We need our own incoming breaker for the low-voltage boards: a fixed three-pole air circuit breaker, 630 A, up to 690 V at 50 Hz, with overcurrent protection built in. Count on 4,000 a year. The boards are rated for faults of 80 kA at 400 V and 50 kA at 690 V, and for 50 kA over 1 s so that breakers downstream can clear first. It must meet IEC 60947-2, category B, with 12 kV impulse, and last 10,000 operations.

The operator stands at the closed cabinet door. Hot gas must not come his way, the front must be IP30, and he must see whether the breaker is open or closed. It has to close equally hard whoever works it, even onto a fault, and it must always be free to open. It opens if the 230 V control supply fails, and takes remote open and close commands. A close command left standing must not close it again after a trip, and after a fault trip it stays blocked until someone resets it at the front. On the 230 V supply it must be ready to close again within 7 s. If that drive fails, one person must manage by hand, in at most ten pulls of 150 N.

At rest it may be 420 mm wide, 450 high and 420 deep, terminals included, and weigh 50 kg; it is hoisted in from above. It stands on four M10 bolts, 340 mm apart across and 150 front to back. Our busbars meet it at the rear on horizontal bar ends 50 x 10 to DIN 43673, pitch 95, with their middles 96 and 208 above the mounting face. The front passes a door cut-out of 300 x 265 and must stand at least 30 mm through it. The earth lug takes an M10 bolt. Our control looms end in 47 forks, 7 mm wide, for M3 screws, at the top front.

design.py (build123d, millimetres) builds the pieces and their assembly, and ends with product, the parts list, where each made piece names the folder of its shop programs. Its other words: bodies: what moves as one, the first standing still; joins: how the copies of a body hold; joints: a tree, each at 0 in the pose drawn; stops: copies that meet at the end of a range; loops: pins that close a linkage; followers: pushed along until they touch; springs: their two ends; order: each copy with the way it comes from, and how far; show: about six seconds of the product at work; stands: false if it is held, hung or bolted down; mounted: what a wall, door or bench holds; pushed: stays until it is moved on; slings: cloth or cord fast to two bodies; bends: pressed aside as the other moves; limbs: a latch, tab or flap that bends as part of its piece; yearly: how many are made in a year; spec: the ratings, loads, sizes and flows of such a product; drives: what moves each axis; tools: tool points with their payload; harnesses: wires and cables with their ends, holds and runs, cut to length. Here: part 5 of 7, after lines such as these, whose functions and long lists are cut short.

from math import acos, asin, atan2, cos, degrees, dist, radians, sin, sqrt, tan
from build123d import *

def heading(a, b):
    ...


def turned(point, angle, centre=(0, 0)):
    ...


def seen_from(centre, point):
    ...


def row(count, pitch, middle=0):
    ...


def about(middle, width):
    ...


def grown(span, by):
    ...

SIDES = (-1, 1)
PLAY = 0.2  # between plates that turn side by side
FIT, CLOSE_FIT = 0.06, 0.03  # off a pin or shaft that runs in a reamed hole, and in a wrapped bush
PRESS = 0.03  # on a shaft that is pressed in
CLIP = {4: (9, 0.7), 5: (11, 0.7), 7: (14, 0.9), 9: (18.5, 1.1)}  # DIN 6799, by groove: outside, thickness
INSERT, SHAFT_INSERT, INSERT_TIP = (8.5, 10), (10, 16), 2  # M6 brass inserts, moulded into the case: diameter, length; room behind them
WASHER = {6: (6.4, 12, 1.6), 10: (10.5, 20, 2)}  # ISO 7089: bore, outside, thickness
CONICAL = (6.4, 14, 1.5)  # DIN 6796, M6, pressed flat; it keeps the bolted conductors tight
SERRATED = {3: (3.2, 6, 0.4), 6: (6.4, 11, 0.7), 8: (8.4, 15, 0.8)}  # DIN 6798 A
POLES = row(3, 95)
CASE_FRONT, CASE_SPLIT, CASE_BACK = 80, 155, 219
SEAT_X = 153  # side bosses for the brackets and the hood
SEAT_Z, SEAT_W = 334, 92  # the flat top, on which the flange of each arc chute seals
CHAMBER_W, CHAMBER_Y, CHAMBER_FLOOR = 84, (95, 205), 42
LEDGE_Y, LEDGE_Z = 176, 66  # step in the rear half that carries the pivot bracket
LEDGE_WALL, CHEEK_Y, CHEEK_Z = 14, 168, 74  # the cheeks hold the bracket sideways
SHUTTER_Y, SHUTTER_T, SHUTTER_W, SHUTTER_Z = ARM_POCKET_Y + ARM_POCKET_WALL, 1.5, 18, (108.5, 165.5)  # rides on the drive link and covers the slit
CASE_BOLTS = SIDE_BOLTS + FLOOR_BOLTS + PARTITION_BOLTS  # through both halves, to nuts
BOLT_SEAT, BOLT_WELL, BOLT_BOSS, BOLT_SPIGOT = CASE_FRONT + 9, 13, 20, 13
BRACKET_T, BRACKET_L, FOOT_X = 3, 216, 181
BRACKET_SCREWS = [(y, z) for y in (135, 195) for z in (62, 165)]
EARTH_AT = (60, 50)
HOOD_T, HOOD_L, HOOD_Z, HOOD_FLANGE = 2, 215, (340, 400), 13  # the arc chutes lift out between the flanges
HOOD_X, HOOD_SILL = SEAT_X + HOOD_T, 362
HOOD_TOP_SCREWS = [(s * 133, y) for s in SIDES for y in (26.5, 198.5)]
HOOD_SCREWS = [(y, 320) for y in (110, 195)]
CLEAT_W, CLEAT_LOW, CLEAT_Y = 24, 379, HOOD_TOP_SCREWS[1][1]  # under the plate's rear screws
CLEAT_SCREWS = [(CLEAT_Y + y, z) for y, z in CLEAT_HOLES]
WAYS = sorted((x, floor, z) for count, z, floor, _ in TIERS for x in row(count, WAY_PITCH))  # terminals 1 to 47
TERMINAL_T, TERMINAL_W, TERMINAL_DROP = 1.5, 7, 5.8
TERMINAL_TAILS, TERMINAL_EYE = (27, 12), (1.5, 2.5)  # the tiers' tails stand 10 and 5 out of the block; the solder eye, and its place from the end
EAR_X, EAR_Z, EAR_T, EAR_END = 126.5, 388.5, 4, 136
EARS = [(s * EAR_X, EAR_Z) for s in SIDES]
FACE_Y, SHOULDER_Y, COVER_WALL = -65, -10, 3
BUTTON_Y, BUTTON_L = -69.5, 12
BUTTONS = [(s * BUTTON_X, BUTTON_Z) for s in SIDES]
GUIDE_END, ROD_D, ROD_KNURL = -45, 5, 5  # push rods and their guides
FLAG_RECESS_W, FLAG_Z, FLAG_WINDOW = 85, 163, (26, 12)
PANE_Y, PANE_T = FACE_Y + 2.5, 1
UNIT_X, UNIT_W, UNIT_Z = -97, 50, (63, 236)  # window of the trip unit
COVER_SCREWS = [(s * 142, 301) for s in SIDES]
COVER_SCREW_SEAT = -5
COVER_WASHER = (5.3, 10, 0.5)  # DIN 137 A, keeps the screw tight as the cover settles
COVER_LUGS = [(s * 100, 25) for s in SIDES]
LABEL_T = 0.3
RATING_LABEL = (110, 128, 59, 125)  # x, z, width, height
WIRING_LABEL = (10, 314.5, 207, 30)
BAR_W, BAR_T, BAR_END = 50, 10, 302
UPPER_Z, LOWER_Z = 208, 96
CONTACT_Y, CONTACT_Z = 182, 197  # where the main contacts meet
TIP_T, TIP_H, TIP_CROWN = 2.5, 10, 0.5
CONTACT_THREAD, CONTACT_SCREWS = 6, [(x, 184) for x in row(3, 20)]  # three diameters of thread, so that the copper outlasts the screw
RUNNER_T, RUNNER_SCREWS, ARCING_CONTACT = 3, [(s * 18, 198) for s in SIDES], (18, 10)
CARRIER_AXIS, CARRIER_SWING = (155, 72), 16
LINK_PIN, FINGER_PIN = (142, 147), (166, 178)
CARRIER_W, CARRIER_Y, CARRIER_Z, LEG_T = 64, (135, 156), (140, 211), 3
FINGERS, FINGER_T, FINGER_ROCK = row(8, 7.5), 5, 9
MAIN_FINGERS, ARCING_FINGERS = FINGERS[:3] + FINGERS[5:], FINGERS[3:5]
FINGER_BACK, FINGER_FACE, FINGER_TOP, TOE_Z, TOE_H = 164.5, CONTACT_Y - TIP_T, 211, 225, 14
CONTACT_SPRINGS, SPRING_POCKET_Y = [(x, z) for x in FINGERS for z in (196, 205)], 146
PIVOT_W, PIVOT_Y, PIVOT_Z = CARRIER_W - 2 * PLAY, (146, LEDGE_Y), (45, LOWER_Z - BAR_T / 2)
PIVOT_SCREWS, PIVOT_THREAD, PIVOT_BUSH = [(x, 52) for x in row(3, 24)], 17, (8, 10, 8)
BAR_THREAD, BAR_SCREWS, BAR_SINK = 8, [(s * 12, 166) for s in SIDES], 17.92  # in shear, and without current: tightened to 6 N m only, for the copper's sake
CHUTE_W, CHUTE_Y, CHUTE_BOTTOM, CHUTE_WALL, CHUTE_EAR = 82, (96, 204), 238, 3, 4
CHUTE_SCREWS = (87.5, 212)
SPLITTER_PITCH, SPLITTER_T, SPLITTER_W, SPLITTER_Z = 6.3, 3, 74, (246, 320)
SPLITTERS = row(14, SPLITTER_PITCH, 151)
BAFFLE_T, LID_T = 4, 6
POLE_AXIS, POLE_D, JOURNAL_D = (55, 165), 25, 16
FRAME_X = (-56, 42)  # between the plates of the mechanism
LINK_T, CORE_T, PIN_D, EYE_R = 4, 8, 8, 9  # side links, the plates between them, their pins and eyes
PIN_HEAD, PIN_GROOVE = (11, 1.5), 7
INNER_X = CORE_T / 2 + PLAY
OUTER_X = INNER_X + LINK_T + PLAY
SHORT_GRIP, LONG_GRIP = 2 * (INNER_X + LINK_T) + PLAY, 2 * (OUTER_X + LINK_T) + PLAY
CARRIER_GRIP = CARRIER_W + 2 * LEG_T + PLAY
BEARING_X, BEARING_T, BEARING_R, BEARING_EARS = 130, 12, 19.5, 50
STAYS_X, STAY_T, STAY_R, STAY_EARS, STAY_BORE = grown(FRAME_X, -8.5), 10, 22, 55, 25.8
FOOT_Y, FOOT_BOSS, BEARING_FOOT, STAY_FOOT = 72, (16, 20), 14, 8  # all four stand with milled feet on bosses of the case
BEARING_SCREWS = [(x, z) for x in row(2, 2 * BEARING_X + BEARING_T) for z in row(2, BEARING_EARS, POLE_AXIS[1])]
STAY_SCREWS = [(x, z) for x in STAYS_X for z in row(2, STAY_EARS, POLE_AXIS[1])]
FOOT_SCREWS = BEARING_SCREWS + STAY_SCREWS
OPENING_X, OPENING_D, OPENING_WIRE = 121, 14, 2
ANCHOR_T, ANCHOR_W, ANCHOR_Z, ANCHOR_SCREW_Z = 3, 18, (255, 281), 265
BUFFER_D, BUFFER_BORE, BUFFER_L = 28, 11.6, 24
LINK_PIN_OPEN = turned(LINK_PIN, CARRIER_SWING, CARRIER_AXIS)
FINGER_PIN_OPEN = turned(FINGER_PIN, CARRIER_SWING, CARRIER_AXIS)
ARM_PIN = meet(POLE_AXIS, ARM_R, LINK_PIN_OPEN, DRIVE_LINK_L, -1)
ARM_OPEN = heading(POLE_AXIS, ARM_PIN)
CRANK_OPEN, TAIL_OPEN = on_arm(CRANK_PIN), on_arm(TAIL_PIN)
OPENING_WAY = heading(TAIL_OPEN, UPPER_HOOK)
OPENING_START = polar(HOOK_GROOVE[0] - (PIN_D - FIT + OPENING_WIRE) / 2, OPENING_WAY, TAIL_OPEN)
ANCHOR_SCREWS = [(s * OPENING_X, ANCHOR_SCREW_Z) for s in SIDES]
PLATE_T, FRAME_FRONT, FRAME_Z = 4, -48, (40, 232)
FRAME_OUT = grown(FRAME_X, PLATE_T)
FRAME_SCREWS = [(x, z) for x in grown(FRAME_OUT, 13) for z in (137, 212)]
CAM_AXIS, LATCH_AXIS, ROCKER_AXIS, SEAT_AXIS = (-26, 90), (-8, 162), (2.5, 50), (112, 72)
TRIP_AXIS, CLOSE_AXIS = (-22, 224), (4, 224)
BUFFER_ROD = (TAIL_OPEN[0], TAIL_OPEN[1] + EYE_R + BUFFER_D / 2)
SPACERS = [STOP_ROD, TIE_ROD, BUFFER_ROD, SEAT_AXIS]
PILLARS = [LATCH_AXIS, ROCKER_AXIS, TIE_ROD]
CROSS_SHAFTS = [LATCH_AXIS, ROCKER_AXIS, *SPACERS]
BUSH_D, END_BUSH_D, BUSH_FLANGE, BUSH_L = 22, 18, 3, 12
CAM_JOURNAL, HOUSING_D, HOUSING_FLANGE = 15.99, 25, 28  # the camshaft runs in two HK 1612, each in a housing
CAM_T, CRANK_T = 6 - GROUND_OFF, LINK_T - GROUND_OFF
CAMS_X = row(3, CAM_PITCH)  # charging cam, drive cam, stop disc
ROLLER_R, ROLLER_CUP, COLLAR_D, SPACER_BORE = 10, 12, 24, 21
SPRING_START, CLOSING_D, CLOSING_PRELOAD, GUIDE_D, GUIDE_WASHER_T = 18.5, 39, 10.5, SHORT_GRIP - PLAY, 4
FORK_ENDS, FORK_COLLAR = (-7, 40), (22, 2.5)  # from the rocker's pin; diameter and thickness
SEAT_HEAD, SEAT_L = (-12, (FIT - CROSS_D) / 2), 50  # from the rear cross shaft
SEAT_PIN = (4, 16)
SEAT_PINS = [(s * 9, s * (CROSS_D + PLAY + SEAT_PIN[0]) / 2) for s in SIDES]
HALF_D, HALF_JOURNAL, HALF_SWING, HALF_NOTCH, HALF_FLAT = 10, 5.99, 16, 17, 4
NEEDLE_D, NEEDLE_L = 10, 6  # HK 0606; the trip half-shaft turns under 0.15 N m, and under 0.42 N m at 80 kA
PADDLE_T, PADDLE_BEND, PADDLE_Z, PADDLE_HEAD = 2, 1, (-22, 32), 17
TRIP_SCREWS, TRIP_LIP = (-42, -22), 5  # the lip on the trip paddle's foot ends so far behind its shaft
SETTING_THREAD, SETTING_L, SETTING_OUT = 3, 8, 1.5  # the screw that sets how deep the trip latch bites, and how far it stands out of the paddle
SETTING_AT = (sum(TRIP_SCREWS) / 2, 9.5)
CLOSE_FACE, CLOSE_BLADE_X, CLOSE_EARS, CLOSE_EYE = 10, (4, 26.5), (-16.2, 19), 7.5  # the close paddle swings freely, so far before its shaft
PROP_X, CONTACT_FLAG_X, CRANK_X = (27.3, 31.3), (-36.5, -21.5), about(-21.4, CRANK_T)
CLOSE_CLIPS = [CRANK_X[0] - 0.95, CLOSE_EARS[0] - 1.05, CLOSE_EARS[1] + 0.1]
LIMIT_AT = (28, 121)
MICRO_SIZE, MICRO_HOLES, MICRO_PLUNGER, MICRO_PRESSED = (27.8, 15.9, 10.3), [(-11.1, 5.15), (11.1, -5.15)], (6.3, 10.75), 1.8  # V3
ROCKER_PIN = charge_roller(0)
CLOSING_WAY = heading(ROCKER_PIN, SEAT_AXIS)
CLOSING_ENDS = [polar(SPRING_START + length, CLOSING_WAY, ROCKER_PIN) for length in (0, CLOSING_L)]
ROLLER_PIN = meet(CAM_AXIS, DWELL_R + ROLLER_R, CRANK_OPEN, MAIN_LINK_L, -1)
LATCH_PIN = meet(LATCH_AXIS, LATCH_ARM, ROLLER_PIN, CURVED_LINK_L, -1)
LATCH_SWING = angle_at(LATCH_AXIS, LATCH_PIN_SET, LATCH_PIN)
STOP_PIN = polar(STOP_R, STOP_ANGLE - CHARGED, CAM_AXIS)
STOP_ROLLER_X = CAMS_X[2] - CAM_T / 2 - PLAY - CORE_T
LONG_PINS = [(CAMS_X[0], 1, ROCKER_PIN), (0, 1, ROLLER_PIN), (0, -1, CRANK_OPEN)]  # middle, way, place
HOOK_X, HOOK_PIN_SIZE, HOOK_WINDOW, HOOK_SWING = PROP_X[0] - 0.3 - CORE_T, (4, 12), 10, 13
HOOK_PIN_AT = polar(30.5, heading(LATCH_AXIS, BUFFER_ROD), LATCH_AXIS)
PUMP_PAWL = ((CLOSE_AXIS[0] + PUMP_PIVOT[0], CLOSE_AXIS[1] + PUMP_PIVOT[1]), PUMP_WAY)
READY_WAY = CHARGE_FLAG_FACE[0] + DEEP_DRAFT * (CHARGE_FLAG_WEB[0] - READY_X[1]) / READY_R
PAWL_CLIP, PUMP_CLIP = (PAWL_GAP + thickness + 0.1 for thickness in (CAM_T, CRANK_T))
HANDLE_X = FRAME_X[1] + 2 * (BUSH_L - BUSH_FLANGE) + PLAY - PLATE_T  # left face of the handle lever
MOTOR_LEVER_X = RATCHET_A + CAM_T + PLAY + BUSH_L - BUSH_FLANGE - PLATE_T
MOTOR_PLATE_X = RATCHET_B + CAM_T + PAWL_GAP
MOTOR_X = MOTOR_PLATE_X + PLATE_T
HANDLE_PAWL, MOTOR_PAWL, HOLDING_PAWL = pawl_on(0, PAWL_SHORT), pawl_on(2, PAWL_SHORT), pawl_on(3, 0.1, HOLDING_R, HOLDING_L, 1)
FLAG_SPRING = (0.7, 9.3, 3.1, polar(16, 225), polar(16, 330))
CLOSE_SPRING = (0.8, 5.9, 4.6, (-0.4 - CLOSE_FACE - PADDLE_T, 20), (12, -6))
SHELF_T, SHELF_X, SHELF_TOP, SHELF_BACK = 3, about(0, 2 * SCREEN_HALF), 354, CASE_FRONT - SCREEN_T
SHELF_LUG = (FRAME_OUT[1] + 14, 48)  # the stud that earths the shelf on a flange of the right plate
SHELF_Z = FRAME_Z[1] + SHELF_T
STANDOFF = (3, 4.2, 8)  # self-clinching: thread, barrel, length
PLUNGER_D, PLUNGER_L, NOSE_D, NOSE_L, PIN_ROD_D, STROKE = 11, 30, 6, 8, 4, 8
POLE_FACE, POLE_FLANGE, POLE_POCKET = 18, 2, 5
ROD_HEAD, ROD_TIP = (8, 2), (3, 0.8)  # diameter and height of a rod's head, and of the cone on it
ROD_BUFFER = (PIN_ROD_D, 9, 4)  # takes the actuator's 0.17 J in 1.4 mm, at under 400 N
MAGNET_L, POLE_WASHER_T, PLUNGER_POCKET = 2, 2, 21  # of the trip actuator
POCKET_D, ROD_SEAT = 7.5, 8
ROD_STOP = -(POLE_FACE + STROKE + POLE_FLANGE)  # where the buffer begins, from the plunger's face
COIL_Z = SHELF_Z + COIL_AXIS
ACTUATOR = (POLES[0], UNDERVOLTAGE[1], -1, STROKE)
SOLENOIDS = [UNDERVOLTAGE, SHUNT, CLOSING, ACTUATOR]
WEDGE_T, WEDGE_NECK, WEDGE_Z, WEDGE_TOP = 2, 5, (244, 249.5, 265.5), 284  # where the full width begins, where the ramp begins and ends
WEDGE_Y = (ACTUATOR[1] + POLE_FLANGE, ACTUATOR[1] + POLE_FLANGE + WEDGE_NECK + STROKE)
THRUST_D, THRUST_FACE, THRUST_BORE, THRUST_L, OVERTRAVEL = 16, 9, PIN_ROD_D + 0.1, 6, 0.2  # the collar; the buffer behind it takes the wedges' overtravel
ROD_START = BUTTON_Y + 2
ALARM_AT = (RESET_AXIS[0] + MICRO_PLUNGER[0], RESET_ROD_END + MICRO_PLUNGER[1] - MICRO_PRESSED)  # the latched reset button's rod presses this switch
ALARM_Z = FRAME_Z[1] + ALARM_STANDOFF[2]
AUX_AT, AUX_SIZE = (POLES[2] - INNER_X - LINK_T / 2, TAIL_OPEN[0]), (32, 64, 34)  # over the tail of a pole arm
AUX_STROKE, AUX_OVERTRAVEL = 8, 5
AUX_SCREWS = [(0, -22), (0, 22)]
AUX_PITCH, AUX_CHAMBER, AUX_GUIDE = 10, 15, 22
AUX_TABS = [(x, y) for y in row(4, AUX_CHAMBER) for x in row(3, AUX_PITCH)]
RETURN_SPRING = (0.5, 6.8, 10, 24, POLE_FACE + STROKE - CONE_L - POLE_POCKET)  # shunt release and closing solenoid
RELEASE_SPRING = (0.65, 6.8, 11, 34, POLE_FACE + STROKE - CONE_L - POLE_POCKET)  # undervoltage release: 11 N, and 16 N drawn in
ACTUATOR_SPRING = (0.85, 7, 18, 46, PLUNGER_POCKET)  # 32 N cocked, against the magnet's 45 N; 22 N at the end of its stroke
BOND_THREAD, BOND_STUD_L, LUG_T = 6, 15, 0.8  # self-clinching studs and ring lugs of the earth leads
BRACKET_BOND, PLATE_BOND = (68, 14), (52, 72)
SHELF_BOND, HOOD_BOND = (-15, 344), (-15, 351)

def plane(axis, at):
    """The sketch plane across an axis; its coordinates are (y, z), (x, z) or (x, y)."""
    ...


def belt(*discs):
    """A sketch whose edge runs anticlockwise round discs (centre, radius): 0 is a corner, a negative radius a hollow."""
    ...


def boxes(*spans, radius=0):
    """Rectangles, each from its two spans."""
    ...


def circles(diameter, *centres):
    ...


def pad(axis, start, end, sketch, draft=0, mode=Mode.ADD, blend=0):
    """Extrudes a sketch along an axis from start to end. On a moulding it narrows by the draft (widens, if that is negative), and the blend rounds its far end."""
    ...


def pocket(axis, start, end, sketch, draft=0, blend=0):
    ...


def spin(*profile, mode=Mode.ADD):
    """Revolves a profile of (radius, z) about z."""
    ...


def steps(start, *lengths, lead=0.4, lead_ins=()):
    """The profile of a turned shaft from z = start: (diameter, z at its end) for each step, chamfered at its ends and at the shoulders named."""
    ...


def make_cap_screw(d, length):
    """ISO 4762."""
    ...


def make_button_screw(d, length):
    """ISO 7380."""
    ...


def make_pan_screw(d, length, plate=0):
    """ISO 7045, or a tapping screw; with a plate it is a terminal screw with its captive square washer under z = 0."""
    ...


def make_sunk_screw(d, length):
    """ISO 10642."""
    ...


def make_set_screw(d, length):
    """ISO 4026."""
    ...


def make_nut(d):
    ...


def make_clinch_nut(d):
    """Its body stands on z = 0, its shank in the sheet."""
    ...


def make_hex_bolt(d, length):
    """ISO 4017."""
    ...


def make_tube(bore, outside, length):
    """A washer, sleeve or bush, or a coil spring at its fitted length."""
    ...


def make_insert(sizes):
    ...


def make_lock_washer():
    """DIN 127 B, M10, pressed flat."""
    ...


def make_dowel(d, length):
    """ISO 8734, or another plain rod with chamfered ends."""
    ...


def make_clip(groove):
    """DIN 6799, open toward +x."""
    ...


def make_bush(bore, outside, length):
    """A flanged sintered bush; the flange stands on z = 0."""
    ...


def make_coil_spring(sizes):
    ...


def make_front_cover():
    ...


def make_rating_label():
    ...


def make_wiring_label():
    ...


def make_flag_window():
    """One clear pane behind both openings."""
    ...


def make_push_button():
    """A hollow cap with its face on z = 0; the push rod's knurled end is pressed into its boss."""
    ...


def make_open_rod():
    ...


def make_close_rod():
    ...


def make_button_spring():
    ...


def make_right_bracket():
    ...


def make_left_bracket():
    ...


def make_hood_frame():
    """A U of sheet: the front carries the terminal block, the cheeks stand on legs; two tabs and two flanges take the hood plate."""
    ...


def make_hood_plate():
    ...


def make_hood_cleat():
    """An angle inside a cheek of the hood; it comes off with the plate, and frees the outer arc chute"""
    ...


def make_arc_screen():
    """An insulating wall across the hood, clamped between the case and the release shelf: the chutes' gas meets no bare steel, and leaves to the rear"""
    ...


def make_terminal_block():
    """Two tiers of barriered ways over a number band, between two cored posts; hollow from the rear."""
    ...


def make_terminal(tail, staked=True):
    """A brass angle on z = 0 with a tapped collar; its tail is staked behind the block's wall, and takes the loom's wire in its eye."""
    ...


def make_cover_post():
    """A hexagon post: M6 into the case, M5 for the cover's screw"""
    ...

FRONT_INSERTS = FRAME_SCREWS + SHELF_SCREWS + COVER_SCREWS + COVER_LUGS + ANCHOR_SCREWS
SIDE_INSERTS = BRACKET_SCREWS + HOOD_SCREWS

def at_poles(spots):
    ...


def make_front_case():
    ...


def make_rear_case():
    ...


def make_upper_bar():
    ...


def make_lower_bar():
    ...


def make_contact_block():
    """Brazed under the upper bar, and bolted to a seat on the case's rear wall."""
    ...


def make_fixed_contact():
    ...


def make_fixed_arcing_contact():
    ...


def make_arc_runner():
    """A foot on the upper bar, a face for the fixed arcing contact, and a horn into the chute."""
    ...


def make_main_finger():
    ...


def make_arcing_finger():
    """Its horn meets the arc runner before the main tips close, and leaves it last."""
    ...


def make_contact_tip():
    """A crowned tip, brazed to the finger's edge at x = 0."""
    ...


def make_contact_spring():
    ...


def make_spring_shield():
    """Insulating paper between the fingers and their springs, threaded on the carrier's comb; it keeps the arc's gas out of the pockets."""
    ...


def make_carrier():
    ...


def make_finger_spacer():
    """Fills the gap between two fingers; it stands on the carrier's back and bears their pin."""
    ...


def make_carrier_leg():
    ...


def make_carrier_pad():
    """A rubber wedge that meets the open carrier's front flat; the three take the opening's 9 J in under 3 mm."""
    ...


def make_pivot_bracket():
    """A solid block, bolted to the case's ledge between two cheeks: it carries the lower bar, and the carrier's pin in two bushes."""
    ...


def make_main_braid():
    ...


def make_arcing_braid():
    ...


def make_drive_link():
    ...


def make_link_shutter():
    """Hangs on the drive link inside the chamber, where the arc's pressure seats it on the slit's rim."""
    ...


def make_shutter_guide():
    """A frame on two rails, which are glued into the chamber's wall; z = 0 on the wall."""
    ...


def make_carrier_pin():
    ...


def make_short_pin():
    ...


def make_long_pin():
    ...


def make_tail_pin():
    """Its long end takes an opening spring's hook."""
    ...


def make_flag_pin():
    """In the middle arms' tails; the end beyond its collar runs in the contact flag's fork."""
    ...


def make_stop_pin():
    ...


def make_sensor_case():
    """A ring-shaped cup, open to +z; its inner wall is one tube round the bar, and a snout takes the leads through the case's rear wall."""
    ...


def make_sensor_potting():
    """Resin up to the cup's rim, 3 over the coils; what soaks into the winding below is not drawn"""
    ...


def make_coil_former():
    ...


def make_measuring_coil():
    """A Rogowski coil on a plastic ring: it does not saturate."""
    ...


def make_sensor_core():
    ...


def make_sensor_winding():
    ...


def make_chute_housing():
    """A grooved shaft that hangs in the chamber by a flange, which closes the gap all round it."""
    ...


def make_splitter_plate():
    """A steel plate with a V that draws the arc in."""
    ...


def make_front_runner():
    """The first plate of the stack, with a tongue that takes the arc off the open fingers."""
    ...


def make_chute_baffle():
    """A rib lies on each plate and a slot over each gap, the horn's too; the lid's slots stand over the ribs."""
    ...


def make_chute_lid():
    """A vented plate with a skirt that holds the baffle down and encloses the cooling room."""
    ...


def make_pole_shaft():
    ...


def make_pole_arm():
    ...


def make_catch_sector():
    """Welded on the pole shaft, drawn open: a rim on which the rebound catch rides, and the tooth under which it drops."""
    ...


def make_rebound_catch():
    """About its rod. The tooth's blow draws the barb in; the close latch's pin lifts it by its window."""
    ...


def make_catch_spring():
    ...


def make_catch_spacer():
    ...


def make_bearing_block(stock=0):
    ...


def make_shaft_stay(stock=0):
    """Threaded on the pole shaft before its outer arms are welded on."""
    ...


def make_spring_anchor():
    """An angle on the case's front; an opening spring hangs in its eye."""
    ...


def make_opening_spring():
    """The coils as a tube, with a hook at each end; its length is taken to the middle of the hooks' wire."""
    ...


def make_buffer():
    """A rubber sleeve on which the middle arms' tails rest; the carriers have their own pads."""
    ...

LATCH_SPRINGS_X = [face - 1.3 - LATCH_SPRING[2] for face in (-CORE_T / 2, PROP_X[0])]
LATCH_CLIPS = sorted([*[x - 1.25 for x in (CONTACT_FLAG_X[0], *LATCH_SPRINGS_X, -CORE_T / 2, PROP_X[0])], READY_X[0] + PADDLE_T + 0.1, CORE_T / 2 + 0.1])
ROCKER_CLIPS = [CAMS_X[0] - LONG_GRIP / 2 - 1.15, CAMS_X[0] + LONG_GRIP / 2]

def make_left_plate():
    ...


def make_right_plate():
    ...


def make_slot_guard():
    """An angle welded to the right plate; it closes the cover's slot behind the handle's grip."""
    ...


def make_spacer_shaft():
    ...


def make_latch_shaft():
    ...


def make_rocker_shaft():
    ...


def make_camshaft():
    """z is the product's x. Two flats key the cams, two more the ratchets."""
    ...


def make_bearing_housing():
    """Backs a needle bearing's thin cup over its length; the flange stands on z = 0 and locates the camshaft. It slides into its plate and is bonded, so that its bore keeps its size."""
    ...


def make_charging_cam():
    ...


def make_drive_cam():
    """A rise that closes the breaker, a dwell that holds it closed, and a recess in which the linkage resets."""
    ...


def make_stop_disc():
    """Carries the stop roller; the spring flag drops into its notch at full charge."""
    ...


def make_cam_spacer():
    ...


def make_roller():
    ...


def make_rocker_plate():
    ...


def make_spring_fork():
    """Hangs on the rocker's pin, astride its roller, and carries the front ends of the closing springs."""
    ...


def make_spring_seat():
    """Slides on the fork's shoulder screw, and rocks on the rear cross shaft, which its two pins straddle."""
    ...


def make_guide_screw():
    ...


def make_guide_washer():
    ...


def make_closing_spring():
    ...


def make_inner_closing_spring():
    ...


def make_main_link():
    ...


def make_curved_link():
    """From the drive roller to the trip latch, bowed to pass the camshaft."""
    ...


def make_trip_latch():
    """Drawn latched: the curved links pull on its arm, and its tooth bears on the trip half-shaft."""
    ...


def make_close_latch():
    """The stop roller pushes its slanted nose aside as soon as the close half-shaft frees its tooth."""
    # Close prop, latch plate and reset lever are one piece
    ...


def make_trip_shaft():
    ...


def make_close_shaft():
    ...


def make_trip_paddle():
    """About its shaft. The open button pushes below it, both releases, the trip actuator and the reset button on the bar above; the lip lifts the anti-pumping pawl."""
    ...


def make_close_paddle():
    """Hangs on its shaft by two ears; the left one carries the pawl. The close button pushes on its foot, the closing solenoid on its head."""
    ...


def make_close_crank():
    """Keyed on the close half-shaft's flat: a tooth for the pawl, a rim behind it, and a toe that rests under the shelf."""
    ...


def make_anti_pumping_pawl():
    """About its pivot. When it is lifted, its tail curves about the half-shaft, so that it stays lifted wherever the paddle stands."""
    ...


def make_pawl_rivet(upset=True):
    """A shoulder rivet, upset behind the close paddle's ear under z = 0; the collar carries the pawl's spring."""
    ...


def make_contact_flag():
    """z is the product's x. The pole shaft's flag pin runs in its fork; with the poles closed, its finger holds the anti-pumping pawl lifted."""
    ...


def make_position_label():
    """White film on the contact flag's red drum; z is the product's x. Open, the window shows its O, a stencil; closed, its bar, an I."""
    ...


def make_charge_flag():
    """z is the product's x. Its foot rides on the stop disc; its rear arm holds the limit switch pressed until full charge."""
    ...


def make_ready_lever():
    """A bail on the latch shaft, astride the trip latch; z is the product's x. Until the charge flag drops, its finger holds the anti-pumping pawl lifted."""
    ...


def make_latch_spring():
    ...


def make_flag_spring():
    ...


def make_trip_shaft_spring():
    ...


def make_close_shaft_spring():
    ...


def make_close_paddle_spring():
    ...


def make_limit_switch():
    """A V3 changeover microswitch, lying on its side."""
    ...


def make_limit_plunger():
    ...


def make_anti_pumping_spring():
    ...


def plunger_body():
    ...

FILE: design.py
def make_actuator_plunger():
    """Its spring lies in a pocket, whose rim the magnet holds on the pole washer."""
    with BuildPart() as plunger:
        plunger_body()
        pocket("z", 0, PLUNGER_POCKET, circles(POCKET_D))
        pocket("z", PLUNGER_POCKET, PLUNGER_POCKET + ROD_SEAT + 1, circles(PIN_ROD_D - PRESS))
    return plunger.part


def make_plunger_rod(pocket_depth=0, longer=0):
    """Its knurled end is pressed into the plunger, whose face is z = 0; its head ends the stroke on a rubber buffer."""
    (head, height), (tip, cone), under, end = ROD_HEAD, ROD_TIP, ROD_STOP - longer - ROD_BUFFER[2], pocket_depth + ROD_SEAT
    with BuildPart() as rod:
        spin((0, under - height), (tip / 2, under - height), (head / 2, under - height + cone), (head / 2, under), (PIN_ROD_D / 2, under),
             (PIN_ROD_D / 2, end - 0.2), (PIN_ROD_D / 2 - 0.2, end), (0, end))
    return rod.part


def make_actuator_rod():
    return make_plunger_rod(PLUNGER_POCKET, WEDGE_NECK + THRUST_L - OVERTRAVEL)


def make_rod_buffer():
    return make_tube(*ROD_BUFFER)


def make_thrust_collar():
    """The wedges bear on its face, at z = 0; its rim lifts the reset button's hook."""
    with BuildPart() as collar:
        spin((0, 0), (THRUST_FACE / 2, 0), (THRUST_D / 2, 2), (THRUST_D / 2, THRUST_L), (0, THRUST_L))
        Hole(THRUST_BORE / 2)
    return collar.part


def make_cocking_wedge():
    """Drawn with the poles open. By the time the arcing tips touch, it has sunk until only its neck is before the collar."""
    (front, back), (low, ramp, neck), tip = WEDGE_Y, WEDGE_Z, WEDGE_NECK / 2
    with BuildPart() as wedge:
        pad("z", 0, WEDGE_T, belt((TAIL_OPEN, 7.5), ((back - 3, low), 3), ((back - 3, ramp - 0.7), 3), ((front + WEDGE_NECK + 3, neck + 0.7), -3),
                                  ((front + tip, WEDGE_TOP - tip), tip), ((front - 20, TAIL_OPEN[1] + 35), -20)))
        pocket("z", 0, WEDGE_T, circles(PIN_D + 0.1, TAIL_OPEN))
    return wedge.part


def make_return_spring():
    return make_coil_spring(RETURN_SPRING)


def make_release_spring():
    return make_coil_spring(RELEASE_SPRING)


def make_actuator_spring():
    return make_coil_spring(ACTUATOR_SPRING)


def make_auxiliary_switch():
    """Four changeover chambers in one block, with twelve tabs on top and a guide for the plunger below."""
    width, length, height = AUX_SIZE
    with BuildPart() as switch:
        pad("z", 0, height, boxes((about(0, width), about(0, length)), radius=2))
        pad("z", height, height + 9, boxes(*[(about(0, width), about(y, 1.5)) for y in row(3, AUX_CHAMBER)]))
        pad("z", height, height + 8, boxes(*[(about(x, 4.8), about(y, 0.5)) for x, y in AUX_TABS]))
        pad("z", 0, -AUX_GUIDE, circles(12))
        pocket("z", -AUX_GUIDE, 13 + AUX_OVERTRAVEL, circles(6.2))
        pocket("z", 0, 8, circles(4, *AUX_SCREWS))
    return switch.part


def make_auxiliary_plunger():
    with BuildPart() as plunger:
        spin(*steps(TAIL_OPEN[1] + EYE_R - SHELF_Z, (10, -42), (6, 13), lead=0.2))
    return plunger.part


# ---------------------------------------------------------------- Places
LEFT, RIGHT, FRONT, REAR, BELOW, ABOVE = [-1, 0, 0], [1, 0, 0], [0, -1, 0], [0, 1, 0], [0, 0, -1], [0, 0, 1]


def facing(axis, way, at, spot=(0, 0)):
    """A place on a plane across an axis; its z points along the axis (1) or against it (-1)."""
    return plane(axis, at).location * Pos(*spot) * Rot(0, 0 if (way > 0) != (axis == "y") else 180, 0)


def across(x, point, angle=0):
    """The place of a flat piece of the mechanism, whose left face lies at x."""
    return facing("x", 1, x, point) * Rot(0, 0, angle)


def along(x, point, way):
    """A place whose z points this way in the plane of the mechanism."""
    return Pos(x, *point) * Rot(way - 90, 0, 0)


def swung(axis, angle):
    return Pos(0, *axis) * Rot(angle, 0, 0) * Pos(0, -axis[0], -axis[1])


def spots(axis, way, at, points):
    return [facing(axis, way, at, point) for point in points]


def both_sides(x, points):
    return [facing("x", s, s * x, point) for s in SIDES for point in points]


def each_pole(*places):
    return [Pos(x, 0, 0) * place for x in POLES for place in places or [Pos()]]


def pair(middle, gap, thickness, point, angle):
    """Two plates that stand so far to each side of a middle plane."""
    return [across(x, point, angle) for x in (middle - gap - thickness, middle + gap)]


def in_solenoids(solenoids, z=0):
    return [facing("y", way, y, (x, COIL_Z)) * Pos(0, 0, z) for x, y, way, _ in solenoids]


def on_plungers(z=0):
    return [place * Pos(0, 0, -solenoid[3]) for place, solenoid in zip(in_solenoids(SOLENOIDS, POLE_FACE + STROKE + z), SOLENOIDS)]


def copies(piece, places):
    return [place * piece for place in places]


def over(washer, places):
    return [place * Pos(0, 0, washer[2]) for place in places]


def on_carrier(point):
    return turned(point, CARRIER_SWING, CARRIER_AXIS)


def on_fingers(fingers, point=FINGER_PIN):
    return each_pole(*[across(x - FINGER_T / 2, FINGER_PIN_OPEN, CARRIER_SWING - FINGER_ROCK) * Pos(*seen_from(FINGER_PIN, point)) for x in fingers])


def in_unit(points):
    return [(UNIT_X + x, z) for x, z in points]


CARRIER_PINS = [on_carrier(pin) for pin in (CARRIER_AXIS, LINK_PIN, FINGER_PIN)]
CHUTE_FIXINGS, LID_TOP = at_poles([(0, y) for y in CHUTE_SCREWS]), SEAT_Z + CHUTE_EAR + LID_T
TAIL_WAYS = (-1, 1, 1)
TAIL_PINS_AT = [facing("x", way, x - way * SHORT_GRIP / 2, TAIL_OPEN) for x, way in zip(POLES, TAIL_WAYS)]
CONTACT_SEATS = spots("y", 1, CASE_BACK, at_poles(CONTACT_SCREWS))
PIVOT_SEATS = spots("y", 1, LEDGE_Y + LEDGE_WALL, at_poles(PIVOT_SCREWS))
BOLT_SEATS, CASE_NUT_SEATS = spots("y", -1, BOLT_SEAT, CASE_BOLTS), spots("y", 1, CASE_BACK, CASE_BOLTS)
SENSORS_AT = each_pole(facing("y", -1, CHAMBER_Y[1], (0, LOWER_Z)))
FORK_AT, SEAT_AT = (along(CAMS_X[0], axis, CLOSING_WAY) for axis in (ROCKER_PIN, SEAT_AXIS))
ALARM_PLACE = Pos(*ALARM_AT, ALARM_Z) * Rot(0, 0, 180)
NUT_SEATS = spots("x", -1, FRAME_OUT[0], CROSS_SHAFTS) + spots("x", 1, FRAME_OUT[1], [shaft for shaft in CROSS_SHAFTS if shaft not in PILLARS])
ROLLERS_AT = [across(CAMS_X[0] - CORE_T / 2, ROCKER_PIN), across(-CORE_T / 2, ROLLER_PIN), across(STOP_ROLLER_X, STOP_PIN)]
RELEASE_BOARD_Y = SHELF_BACK - STANDOFF[2]
PILLAR_SEATS = spots("x", 1, MOTOR_X, PILLARS)
PAWLS = [(HANDLE_X + PLATE_T, 1, HANDLE_PAWL), (MOTOR_LEVER_X + PLATE_T, 1, MOTOR_PAWL), (MOTOR_PLATE_X, -1, HOLDING_PAWL)]
LIMIT_X = FRAME_X[1] - MICRO_SIZE[2]
EARTH_WASHERS, EARTH_LOCK, EARTH_NUTS = (0, 4.2, 14.6, 16.6), 2, (6.2, 18.6)  # out from the left bracket
# Torsion springs: x of the coil's start, axis, angle
LATCH_SPRINGS_AT = [(x, LATCH_AXIS, 0) for x in LATCH_SPRINGS_X]
FLAG_SPRING_AT = (FRAME_X[1] - FLAG_SPRING[2] - 0.45, LATCH_AXIS, 0)
TRIP_SPRING_AT = (FRAME_X[0] + PLAY, TRIP_AXIS, 0)
CLOSE_SPRING_AT = (FRAME_X[1] - PLAY - CLOSE_SPRING[2], CLOSE_AXIS, 0)
CRANK_SPRING_AT = (FRAME_X[0] + PLAY, CLOSE_AXIS, 0)
PUMP_SPRING_AT = (CLOSE_EARS[0] - 0.1, *PUMP_PAWL)
HANDLE_SPRING_AT = (FRAME_OUT[1] + PLAY, CAM_AXIS, 0)
PAWL_SPRINGS_AT = [(x + way * 0.1, *pawl) for x, way, pawl in PAWLS]
HOOK_SPRING_AT = (HOOK_X + CORE_T + 0.5, BUFFER_ROD, 0)
# Earth studs, two a lead, and the last for the shelf: piece, its thickness, place on its face, way of the wire
BONDS = [
    ("Left bracket-1", BRACKET_T, facing("x", 1, -SEAT_X, BRACKET_BOND), REAR), ("Left plate-1", PLATE_T, facing("x", -1, FRAME_OUT[0], PLATE_BOND), BELOW),
    ("Right bracket-1", BRACKET_T, facing("x", -1, SEAT_X, BRACKET_BOND), REAR), ("Right plate-1", PLATE_T, facing("x", 1, FRAME_OUT[1], PLATE_BOND), BELOW),
    ("Release shelf-1", SHELF_T, facing("y", -1, SHELF_BACK - SHELF_T, SHELF_BOND), LEFT), ("Hood frame-1", HOOD_T, facing("y", 1, HOOD_T, HOOD_BOND), LEFT),
    ("Right plate-1", PLATE_T, facing("z", 1, FRAME_Z[1], SHELF_LUG), None),
]
BOND_SEATS = [place * Pos(0, 0, LUG_T if wire else SHELF_T) for _, _, place, wire in BONDS]

if __name__ == "__main__":
    unit, trip_paddle = Pos(UNIT_X, 0, 0), Pos(0, *TRIP_AXIS) * Rot(HALF_SWING, 0, 0)
    setting_seat, *paddle_seats = [trip_paddle * seat for seat in spots("y", -1, -HALF_FLAT - PADDLE_T, [SETTING_AT, *[(x, 0) for x in TRIP_SCREWS]])]
    earth = facing("x", -1, -SEAT_X - BRACKET_T, EARTH_AT)
    insert, clip, bush = make_insert(INSERT), make_clip(PIN_GROOVE), make_bush(JOURNAL_D, BUSH_D, BUSH_L)
    button, short_screw, long_screw = make_push_button(), make_cap_screw(6, 12), make_cap_screw(6, 20)
    assembly = Compound(children=[
        make_front_case(),  # Front case-1
        make_rear_case(),  # Rear case-1
        *copies(insert, spots("y", 1, CASE_FRONT, FRONT_INSERTS)),  # Face insert
        *copies(make_insert(SHAFT_INSERT), spots("y", 1, FOOT_Y, FOOT_SCREWS)),  # Shaft insert
        *copies(insert, [facing("x", -s, s * SEAT_X, spot) for s in SIDES for spot in sorted(SIDE_INSERTS)]),  # Side insert
        *copies(insert, spots("z", -1, SEAT_Z, [(x, y) for y in CHUTE_SCREWS for x in POLES])),  # Top insert
        *copies(make_tube(*WASHER[6]), BOLT_SEATS + CASE_NUT_SEATS),  # Case washer
        *copies(make_cap_screw(6, 140), over(WASHER[6], BOLT_SEATS)),  # Case bolt
        *copies(make_nut(6), over(WASHER[6], CASE_NUT_SEATS)),  # Case nut
        *copies(make_carrier_pad(), each_pole()),  # Carrier pad
        *copies(make_link_shutter(), each_pole(facing("y", -1, SHUTTER_Y + SHUTTER_T))),  # Link shutter
        *copies(make_shutter_guide(), each_pole(facing("y", 1, SHUTTER_Y))),  # Shutter guide

        make_left_bracket(),  # Left bracket-1
        make_right_bracket(),  # Right bracket-1
        *copies(make_button_screw(6, 12), both_sides(SEAT_X + BRACKET_T, BRACKET_SCREWS)),  # Bracket screw
        facing("x", 1, -SEAT_X, EARTH_AT) * make_hex_bolt(10, 35),  # Earth bolt-1
        *copies(make_tube(*WASHER[10]), [earth * Pos(0, 0, z) for z in EARTH_WASHERS]),  # Earth washer
        earth * Pos(0, 0, EARTH_LOCK) * make_lock_washer(),  # Earth lock washer-1
        *copies(make_nut(10), [earth * Pos(0, 0, z) for z in EARTH_NUTS]),  # Earth nut

        make_hood_frame(),  # Hood frame-1
        *copies(make_hood_cleat(), [Pos(0, CLEAT_Y, 0) * Rot(0, 0, turn) for turn in (180, 0)]),  # Hood cleat
        *copies(make_clinch_nut(3), [facing("x", -s, s * (SEAT_X - HOOD_T), spot) for s in SIDES for spot in CLEAT_SCREWS]),  # Cleat nut
        *copies(make_pan_screw(3, 6), both_sides(HOOD_X, CLEAT_SCREWS)),  # Cleat screw
        facing("y", -1, CASE_FRONT) * make_arc_screen(),  # Arc screen-1
        *copies(make_clinch_nut(3), spots("z", -1, HOOD_Z[1] - HOOD_T, HOOD_TOP_SCREWS)),  # Hood plate nut
        *copies(make_clinch_nut(5), spots("y", 1, HOOD_T, EARS)),  # Block nut
        *copies(make_button_screw(6, 12), both_sides(HOOD_X, HOOD_SCREWS)),  # Hood screw
        Pos(0, 0, HOOD_Z[1]) * make_hood_plate(),  # Hood plate-1
        *copies(make_pan_screw(3, 6), spots("z", 1, HOOD_Z[1] + HOOD_T, HOOD_TOP_SCREWS)),  # Hood plate screw
        make_terminal_block(),  # Terminal block-1
        *copies(make_tube(5.3, 13, 1), spots("y", -1, -EAR_T, EARS)),  # Block washer
        *copies(make_pan_screw(5, 10), spots("y", -1, -EAR_T - 1, EARS)),  # Block screw
        *copies(make_terminal(TERMINAL_TAILS[0]), [facing("y", -1, y, (x, z)) for x, y, z in WAYS[::2]]),  # Terminal
        *copies(make_terminal(TERMINAL_TAILS[1]), [facing("y", -1, y, (x, z)) for x, y, z in WAYS[1::2]]),  # Upper terminal
        *copies(make_pan_screw(3, 7, 1), [facing("y", -1, y - TERMINAL_T - 1, (x, z)) for x, y, z in WAYS]),  # Terminal screw

        make_front_cover(),  # Front cover-1
        *copies(make_cover_post(), spots("y", -1, CASE_FRONT, COVER_SCREWS)),  # Cover post
        *copies(make_tube(*COVER_WASHER), spots("y", -1, COVER_SCREW_SEAT, COVER_SCREWS)),  # Cover spring washer
        *copies(make_pan_screw(5, 12), spots("y", -1, COVER_SCREW_SEAT - COVER_WASHER[2], COVER_SCREWS)),  # Cover screw
        *copies(make_tube(*WASHER[6]), spots("y", -1, CASE_FRONT - COVER_WALL, COVER_LUGS)),  # Lug washer
        *copies(make_pan_screw(6, 12), spots("y", -1, CASE_FRONT - COVER_WALL - WASHER[6][2], COVER_LUGS)),  # Lug screw
        facing("y", -1, FACE_Y + LABEL_T, RATING_LABEL[:2]) * make_rating_label(),  # Rating label-1
        facing("y", -1, SHOULDER_Y + LABEL_T, WIRING_LABEL[:2]) * make_wiring_label(),  # Wiring label-1
        facing("y", 1, PANE_Y, (0, FLAG_Z)) * make_flag_window(),  # Flag window-1
        facing("y", 1, BUTTON_Y, BUTTONS[0]) * button,  # Open button-1
        facing("y", 1, BUTTON_Y, BUTTONS[1]) * button,  # Close button-1
        facing("y", 1, ROD_START, BUTTONS[0]) * make_open_rod(),  # Open rod-1
        facing("y", 1, ROD_START, BUTTONS[1]) * make_close_rod(),  # Close rod-1
        *copies(make_button_spring(), spots("y", 1, ROD_START, BUTTONS)),  # Button spring
        *copies(make_clip(4), spots("y", 1, GUIDE_END, BUTTONS)),  # Button clip

        *copies(make_upper_bar(), each_pole(Pos(0, 0, UPPER_Z))),  # Upper bar
        *copies(make_contact_block(), each_pole()),  # Contact block
        *copies(make_fixed_contact(), each_pole(facing("y", -1, CONTACT_Y + TIP_T, (0, CONTACT_Z)))),  # Fixed contact
        *copies(make_tube(*CONICAL), CONTACT_SEATS),  # Contact washer
        *copies(make_cap_screw(CONTACT_THREAD, 35), over(CONICAL, CONTACT_SEATS)),  # Contact screw
        *copies(make_arc_runner(), each_pole()),  # Arc runner
        *copies(make_fixed_arcing_contact(), each_pole(facing("y", -1, CONTACT_Y + TIP_T, (0, TOE_Z)))),  # Fixed arcing contact
        *copies(make_cap_screw(5, 12), spots("z", 1, UPPER_Z + BAR_T / 2 + RUNNER_T, at_poles(RUNNER_SCREWS))),  # Runner screw

        *copies(make_carrier(), each_pole(swung(CARRIER_AXIS, CARRIER_SWING))),  # Carrier
        *copies(make_carrier_leg(), each_pole(*pair(0, CARRIER_W / 2, LEG_T, CARRIER_AXIS, CARRIER_SWING))),  # Carrier leg
        *copies(make_carrier_pin(), each_pole(*spots("x", 1, -CARRIER_GRIP / 2, CARRIER_PINS))),  # Carrier pin
        *copies(clip, each_pole(*spots("x", 1, CARRIER_GRIP / 2, CARRIER_PINS))),  # Carrier clip
        *copies(make_main_finger(), on_fingers(MAIN_FINGERS)),  # Main finger
        *copies(make_contact_tip(), on_fingers(MAIN_FINGERS, (FINGER_FACE, CONTACT_Z))),  # Main contact tip
        *copies(make_arcing_finger(), on_fingers(ARCING_FINGERS)),  # Arcing finger
        *copies(make_contact_tip(), on_fingers(ARCING_FINGERS, (FINGER_FACE, TOE_Z))),  # Arcing contact tip
        *copies(make_finger_spacer(), each_pole(*[swung(CARRIER_AXIS, CARRIER_SWING) * across(x + FINGER_T / 2, (0, 0)) for x in FINGERS[:-1]])),  # Finger spacer
        *copies(make_contact_spring(), each_pole(*[along(x, on_carrier((SPRING_POCKET_Y, z)), CARRIER_SWING) for x, z in CONTACT_SPRINGS])),  # Contact spring
        *copies(make_spring_shield(), each_pole(swung(CARRIER_AXIS, CARRIER_SWING) * facing("y", -1, FINGER_BACK))),  # Spring shield
        *copies(make_main_braid(), each_pole()),  # Main braid
        *copies(make_arcing_braid(), each_pole()),  # Arcing braid
        *copies(make_lower_bar(), each_pole(Pos(0, 0, LOWER_Z))),  # Lower bar
        *copies(make_pivot_bracket(), each_pole()),  # Pivot bracket
        *copies(make_tube(*PIVOT_BUSH), each_pole(*[facing("x", -s, s * PIVOT_W / 2, CARRIER_AXIS) for s in SIDES])),  # Pivot bush

        *copies(make_sunk_screw(BAR_THREAD, 55), spots("z", -1, PIVOT_Z[0], at_poles(BAR_SCREWS))),  # Bar screw
        *copies(make_tube(*WASHER[6]), PIVOT_SEATS),  # Pivot washer
        *copies(make_cap_screw(6, 30), over(WASHER[6], PIVOT_SEATS)),  # Pivot screw
        *copies(make_drive_link(), each_pole(across(-CORE_T / 2, ARM_PIN, heading(ARM_PIN, LINK_PIN_OPEN)))),  # Drive link
        *copies(make_sensor_case(), SENSORS_AT),  # Sensor case
        *copies(make_sensor_core(), SENSORS_AT),  # Sensor core
        *copies(make_sensor_winding(), SENSORS_AT),  # Sensor winding
        *copies(make_coil_former(), SENSORS_AT),  # Coil former
        *copies(make_measuring_coil(), SENSORS_AT),  # Measuring coil
        *copies(make_sensor_potting(), SENSORS_AT),  # Sensor potting

        *copies(make_chute_housing(), each_pole()),  # Chute housing
        *copies(make_front_runner(), each_pole()),  # Front runner
        *copies(make_splitter_plate(), each_pole(*[facing("y", -1, y + SPLITTER_T / 2, (0, SPLITTER_Z[0])) for y in SPLITTERS])),  # Splitter plate
        *copies(make_chute_baffle(), each_pole(Pos(0, 0, SPLITTER_Z[1]))),  # Chute baffle
        *copies(make_chute_lid(), each_pole(Pos(0, 0, SEAT_Z + CHUTE_EAR))),  # Chute lid
        *copies(make_tube(*WASHER[6]), spots("z", 1, LID_TOP, CHUTE_FIXINGS)),  # Chute washer
        *copies(long_screw, spots("z", 1, LID_TOP + WASHER[6][2], CHUTE_FIXINGS)),  # Chute screw

        across(0, POLE_AXIS) * make_pole_shaft(),  # Pole shaft-1
        *copies(make_pole_arm(), each_pole(*pair(0, INNER_X, LINK_T, POLE_AXIS, ARM_OPEN))),  # Pole arm
        *copies(make_bearing_block(), pair(0, BEARING_X, BEARING_T, POLE_AXIS, 0)),  # Bearing block
        *copies(bush, [facing("x", -s, s * BEARING_X, POLE_AXIS) for s in SIDES]),  # Pole bush
        *copies(make_shaft_stay(), [across(x - STAY_T / 2, POLE_AXIS) for x in STAYS_X]),  # Shaft stay
        *copies(make_cap_screw(6, 30), spots("y", -1, FOOT_Y - BEARING_FOOT, BEARING_SCREWS)),  # Bearing screw
        *copies(make_cap_screw(6, 25), spots("y", -1, FOOT_Y - STAY_FOOT, STAY_SCREWS)),  # Stay screw
        across(HOOK_X - 0.3, POLE_AXIS) * make_catch_sector(),  # Catch sector-1
        across(HOOK_X, BUFFER_ROD) * make_rebound_catch(),  # Rebound catch-1
        across(PROP_X[1] - HOOK_PIN_SIZE[1], HOOK_PIN_AT) * make_dowel(*HOOK_PIN_SIZE),  # Catch pin-1
        across(*HOOK_SPRING_AT) * make_catch_spring(),  # Catch spring-1
        across(BUFFER_L / 2, BUFFER_ROD) * make_catch_spacer(),  # Catch spacer-1
        *copies(make_cocking_wedge(), pair(ACTUATOR[0], (PIN_ROD_D + PLAY) / 2, WEDGE_T, (0, 0), 0)),  # Cocking wedge
        *copies(make_short_pin(), [*each_pole(across(-SHORT_GRIP / 2, ARM_PIN)), across(-SHORT_GRIP / 2, LATCH_PIN)]),  # Short pin
        *copies(clip, [*each_pole(across(SHORT_GRIP / 2, ARM_PIN)), across(SHORT_GRIP / 2, LATCH_PIN)]),  # Short pin clip
        *copies(make_tail_pin(), TAIL_PINS_AT[::2]),  # Tail pin
        TAIL_PINS_AT[1] * make_flag_pin(),  # Flag pin-1
        *copies(clip, [across(x + way * SHORT_GRIP / 2 - (way < 0) * CLIP[PIN_GROOVE][1], TAIL_OPEN) for x, way in zip(POLES, TAIL_WAYS)]),  # Tail pin clip
        *copies(make_spring_anchor(), [Pos(x, 0, 0) for x, _ in ANCHOR_SCREWS]),  # Spring anchor
        *copies(short_screw, spots("y", -1, CASE_FRONT - ANCHOR_T, ANCHOR_SCREWS)),  # Anchor screw
        *copies(make_opening_spring(), [along(s * OPENING_X, OPENING_START, OPENING_WAY) * Rot(0, 0, -90) for s in SIDES]),  # Opening spring

        make_left_plate(),  # Left plate-1
        make_right_plate(),  # Right plate-1
        make_slot_guard(),  # Slot guard-1
        *copies(short_screw, spots("y", -1, CASE_FRONT - PLATE_T, FRAME_SCREWS)),  # Plate screw
        *copies(make_spacer_shaft(), spots("x", 1, FRAME_X[0], SPACERS)),  # Spacer shaft
        across(FRAME_X[0], LATCH_AXIS) * make_latch_shaft(),  # Latch shaft-1
        across(FRAME_X[0], ROCKER_AXIS) * make_rocker_shaft(),  # Rocker shaft-1
        *copies(make_tube(*SERRATED[8]), NUT_SEATS),  # Shaft lock washer
        *copies(make_nut(8), over(SERRATED[8], NUT_SEATS)),  # Shaft nut
        *copies(make_clip(9), [across(x, LATCH_AXIS, -90) for x in LATCH_CLIPS] + [across(x, ROCKER_AXIS, 90) for x in ROCKER_CLIPS]),  # Shaft clip
        across(-BUFFER_L / 2, BUFFER_ROD) * make_buffer(),  # Buffer-1
        *copies(make_bearing_housing(), [facing("x", -s, x, CAM_AXIS) for s, x in zip(SIDES, FRAME_X)]),  # Bearing housing
        *copies(make_tube(CAM_JOURNAL + CLOSE_FIT, BUSH_D, BUSH_L - PLAY), [facing("x", s, x, CAM_AXIS) for s, x in zip(SIDES, grown(FRAME_X, PLAY / 2 - BUSH_FLANGE))]),  # Camshaft bearing
        *copies(make_tube(HALF_JOURNAL, NEEDLE_D, NEEDLE_L), [facing("x", s, x, axis) for s, x in zip(SIDES, FRAME_X) for axis in (TRIP_AXIS, CLOSE_AXIS)]),  # Needle bearing
        across(0, CAM_AXIS) * make_camshaft(),  # Camshaft-1
        across(CAMS_X[0] - CAM_T / 2, CAM_AXIS) * make_charging_cam(),  # Charging cam-1
        across(CAMS_X[1] - CAM_T / 2, CAM_AXIS) * make_drive_cam(),  # Drive cam-1
        across(CAMS_X[2] - CAM_T / 2, CAM_AXIS) * make_stop_disc(),  # Stop disc-1
        *copies(make_cam_spacer(), [across(x + CAM_T / 2, CAM_AXIS) for x in CAMS_X[:2]]),  # Cam spacer
        across(STOP_ROLLER_X - PLAY, STOP_PIN) * make_stop_pin(),  # Stop pin-1
        across(CAMS_X[2] + CAM_T / 2, STOP_PIN) * clip,  # Stop pin clip-1
        *copies(make_roller(), ROLLERS_AT),  # Roller
        *copies(make_tube(PIN_D, ROLLER_CUP, CORE_T), ROLLERS_AT),  # Roller bearing
        *copies(make_rocker_plate(), pair(CAMS_X[0], OUTER_X, LINK_T, ROCKER_PIN, heading(ROCKER_PIN, ROCKER_AXIS))),  # Rocker plate
        FORK_AT * make_spring_fork(),  # Spring fork-1
        SEAT_AT * make_spring_seat(),  # Spring seat-1
        *copies(make_dowel(*SEAT_PIN), [SEAT_AT * Pos(*spot, SEAT_HEAD[0]) for spot in SEAT_PINS]),  # Seat pin
        FORK_AT * Pos(0, 0, FORK_ENDS[1]) * make_guide_screw(),  # Guide screw-1
        FORK_AT * Pos(0, 0, SPRING_START - GUIDE_WASHER_T) * make_guide_washer(),  # Guide washer-1
        along(CAMS_X[0], CLOSING_ENDS[0], CLOSING_WAY) * make_closing_spring(),  # Closing spring-1
        along(CAMS_X[0], CLOSING_ENDS[0], CLOSING_WAY) * make_inner_closing_spring(),  # Inner closing spring-1
        *copies(make_long_pin(), [facing("x", way, x - way * LONG_GRIP / 2, pin) for x, way, pin in LONG_PINS]),  # Long pin
        *copies(clip, [facing("x", way, x + way * LONG_GRIP / 2, pin) * Rot(0, 0, 90) for x, way, pin in LONG_PINS]),  # Long pin clip
        *copies(make_main_link(), pair(0, OUTER_X, LINK_T, ROLLER_PIN, heading(ROLLER_PIN, CRANK_OPEN))),  # Main link
        *copies(make_curved_link(), pair(0, INNER_X, LINK_T, ROLLER_PIN, heading(ROLLER_PIN, LATCH_PIN))),  # Curved link
        across(-CORE_T / 2, LATCH_AXIS, LATCH_SWING) * make_trip_latch(),  # Trip latch-1
        across(PROP_X[0], LATCH_AXIS) * make_close_latch(),  # Close latch-1
        *copies(make_latch_spring(), [across(*at) for at in LATCH_SPRINGS_AT]),  # Latch spring
        across(0, TRIP_AXIS, HALF_SWING) * make_trip_shaft(),  # Trip shaft-1
        trip_paddle * make_trip_paddle(),  # Trip paddle-1
        *copies(make_tube(*SERRATED[3]), paddle_seats),  # Paddle lock washer
        *copies(make_pan_screw(3, 10), over(SERRATED[3], paddle_seats)),  # Paddle screw
        setting_seat * Pos(0, 0, SETTING_L - SETTING_OUT - PADDLE_T) * make_set_screw(SETTING_THREAD, SETTING_L),  # Latch setting screw-1
        setting_seat * make_nut(SETTING_THREAD),  # Latch setting nut-1
        across(*TRIP_SPRING_AT) * make_trip_shaft_spring(),  # Trip shaft spring-1
        across(0, CLOSE_AXIS) * make_close_shaft(),  # Close shaft-1
        Pos(0, *CLOSE_AXIS) * make_close_paddle(),  # Close paddle-1
        across(*CLOSE_SPRING_AT) * make_close_paddle_spring(),  # Close paddle spring-1
        across(CRANK_X[0], CLOSE_AXIS) * make_close_crank(),  # Close crank-1
        across(*CRANK_SPRING_AT) * make_close_shaft_spring(),  # Close shaft spring-1
        *copies(clip, [across(x, CLOSE_AXIS, 180) for x in CLOSE_CLIPS]),  # Close shaft clip
        facing("x", -1, CLOSE_EARS[0], PUMP_PAWL[0]) * make_pawl_rivet(),  # Pawl rivet-1
        across(CRANK_X[0], *PUMP_PAWL) * make_anti_pumping_pawl(),  # Anti-pumping pawl-1
        across(*PUMP_SPRING_AT) * make_anti_pumping_spring(),  # Anti-pumping spring-1
        facing("x", -1, CLOSE_EARS[0] - PUMP_CLIP, PUMP_PAWL[0]) * Rot(0, 0, 90) * make_clip(5),  # Anti-pumping clip-1
        across(0, LATCH_AXIS) * make_contact_flag(),  # Contact flag-1
        across(0, LATCH_AXIS) * make_position_label(),  # Position label-1
        across(0, LATCH_AXIS) * make_charge_flag(),  # Charge flag-1
        across(0, LATCH_AXIS, READY_WAY) * make_ready_lever(),  # Ready lever-1
        across(*FLAG_SPRING_AT) * make_flag_spring(),  # Flag spring-1
        across(LIMIT_X, LIMIT_AT) * make_limit_switch(),  # Limit switch-1
        across(LIMIT_X, LIMIT_AT) * Pos(0, -MICRO_PRESSED) * make_limit_plunger(),  # Limit switch plunger-1
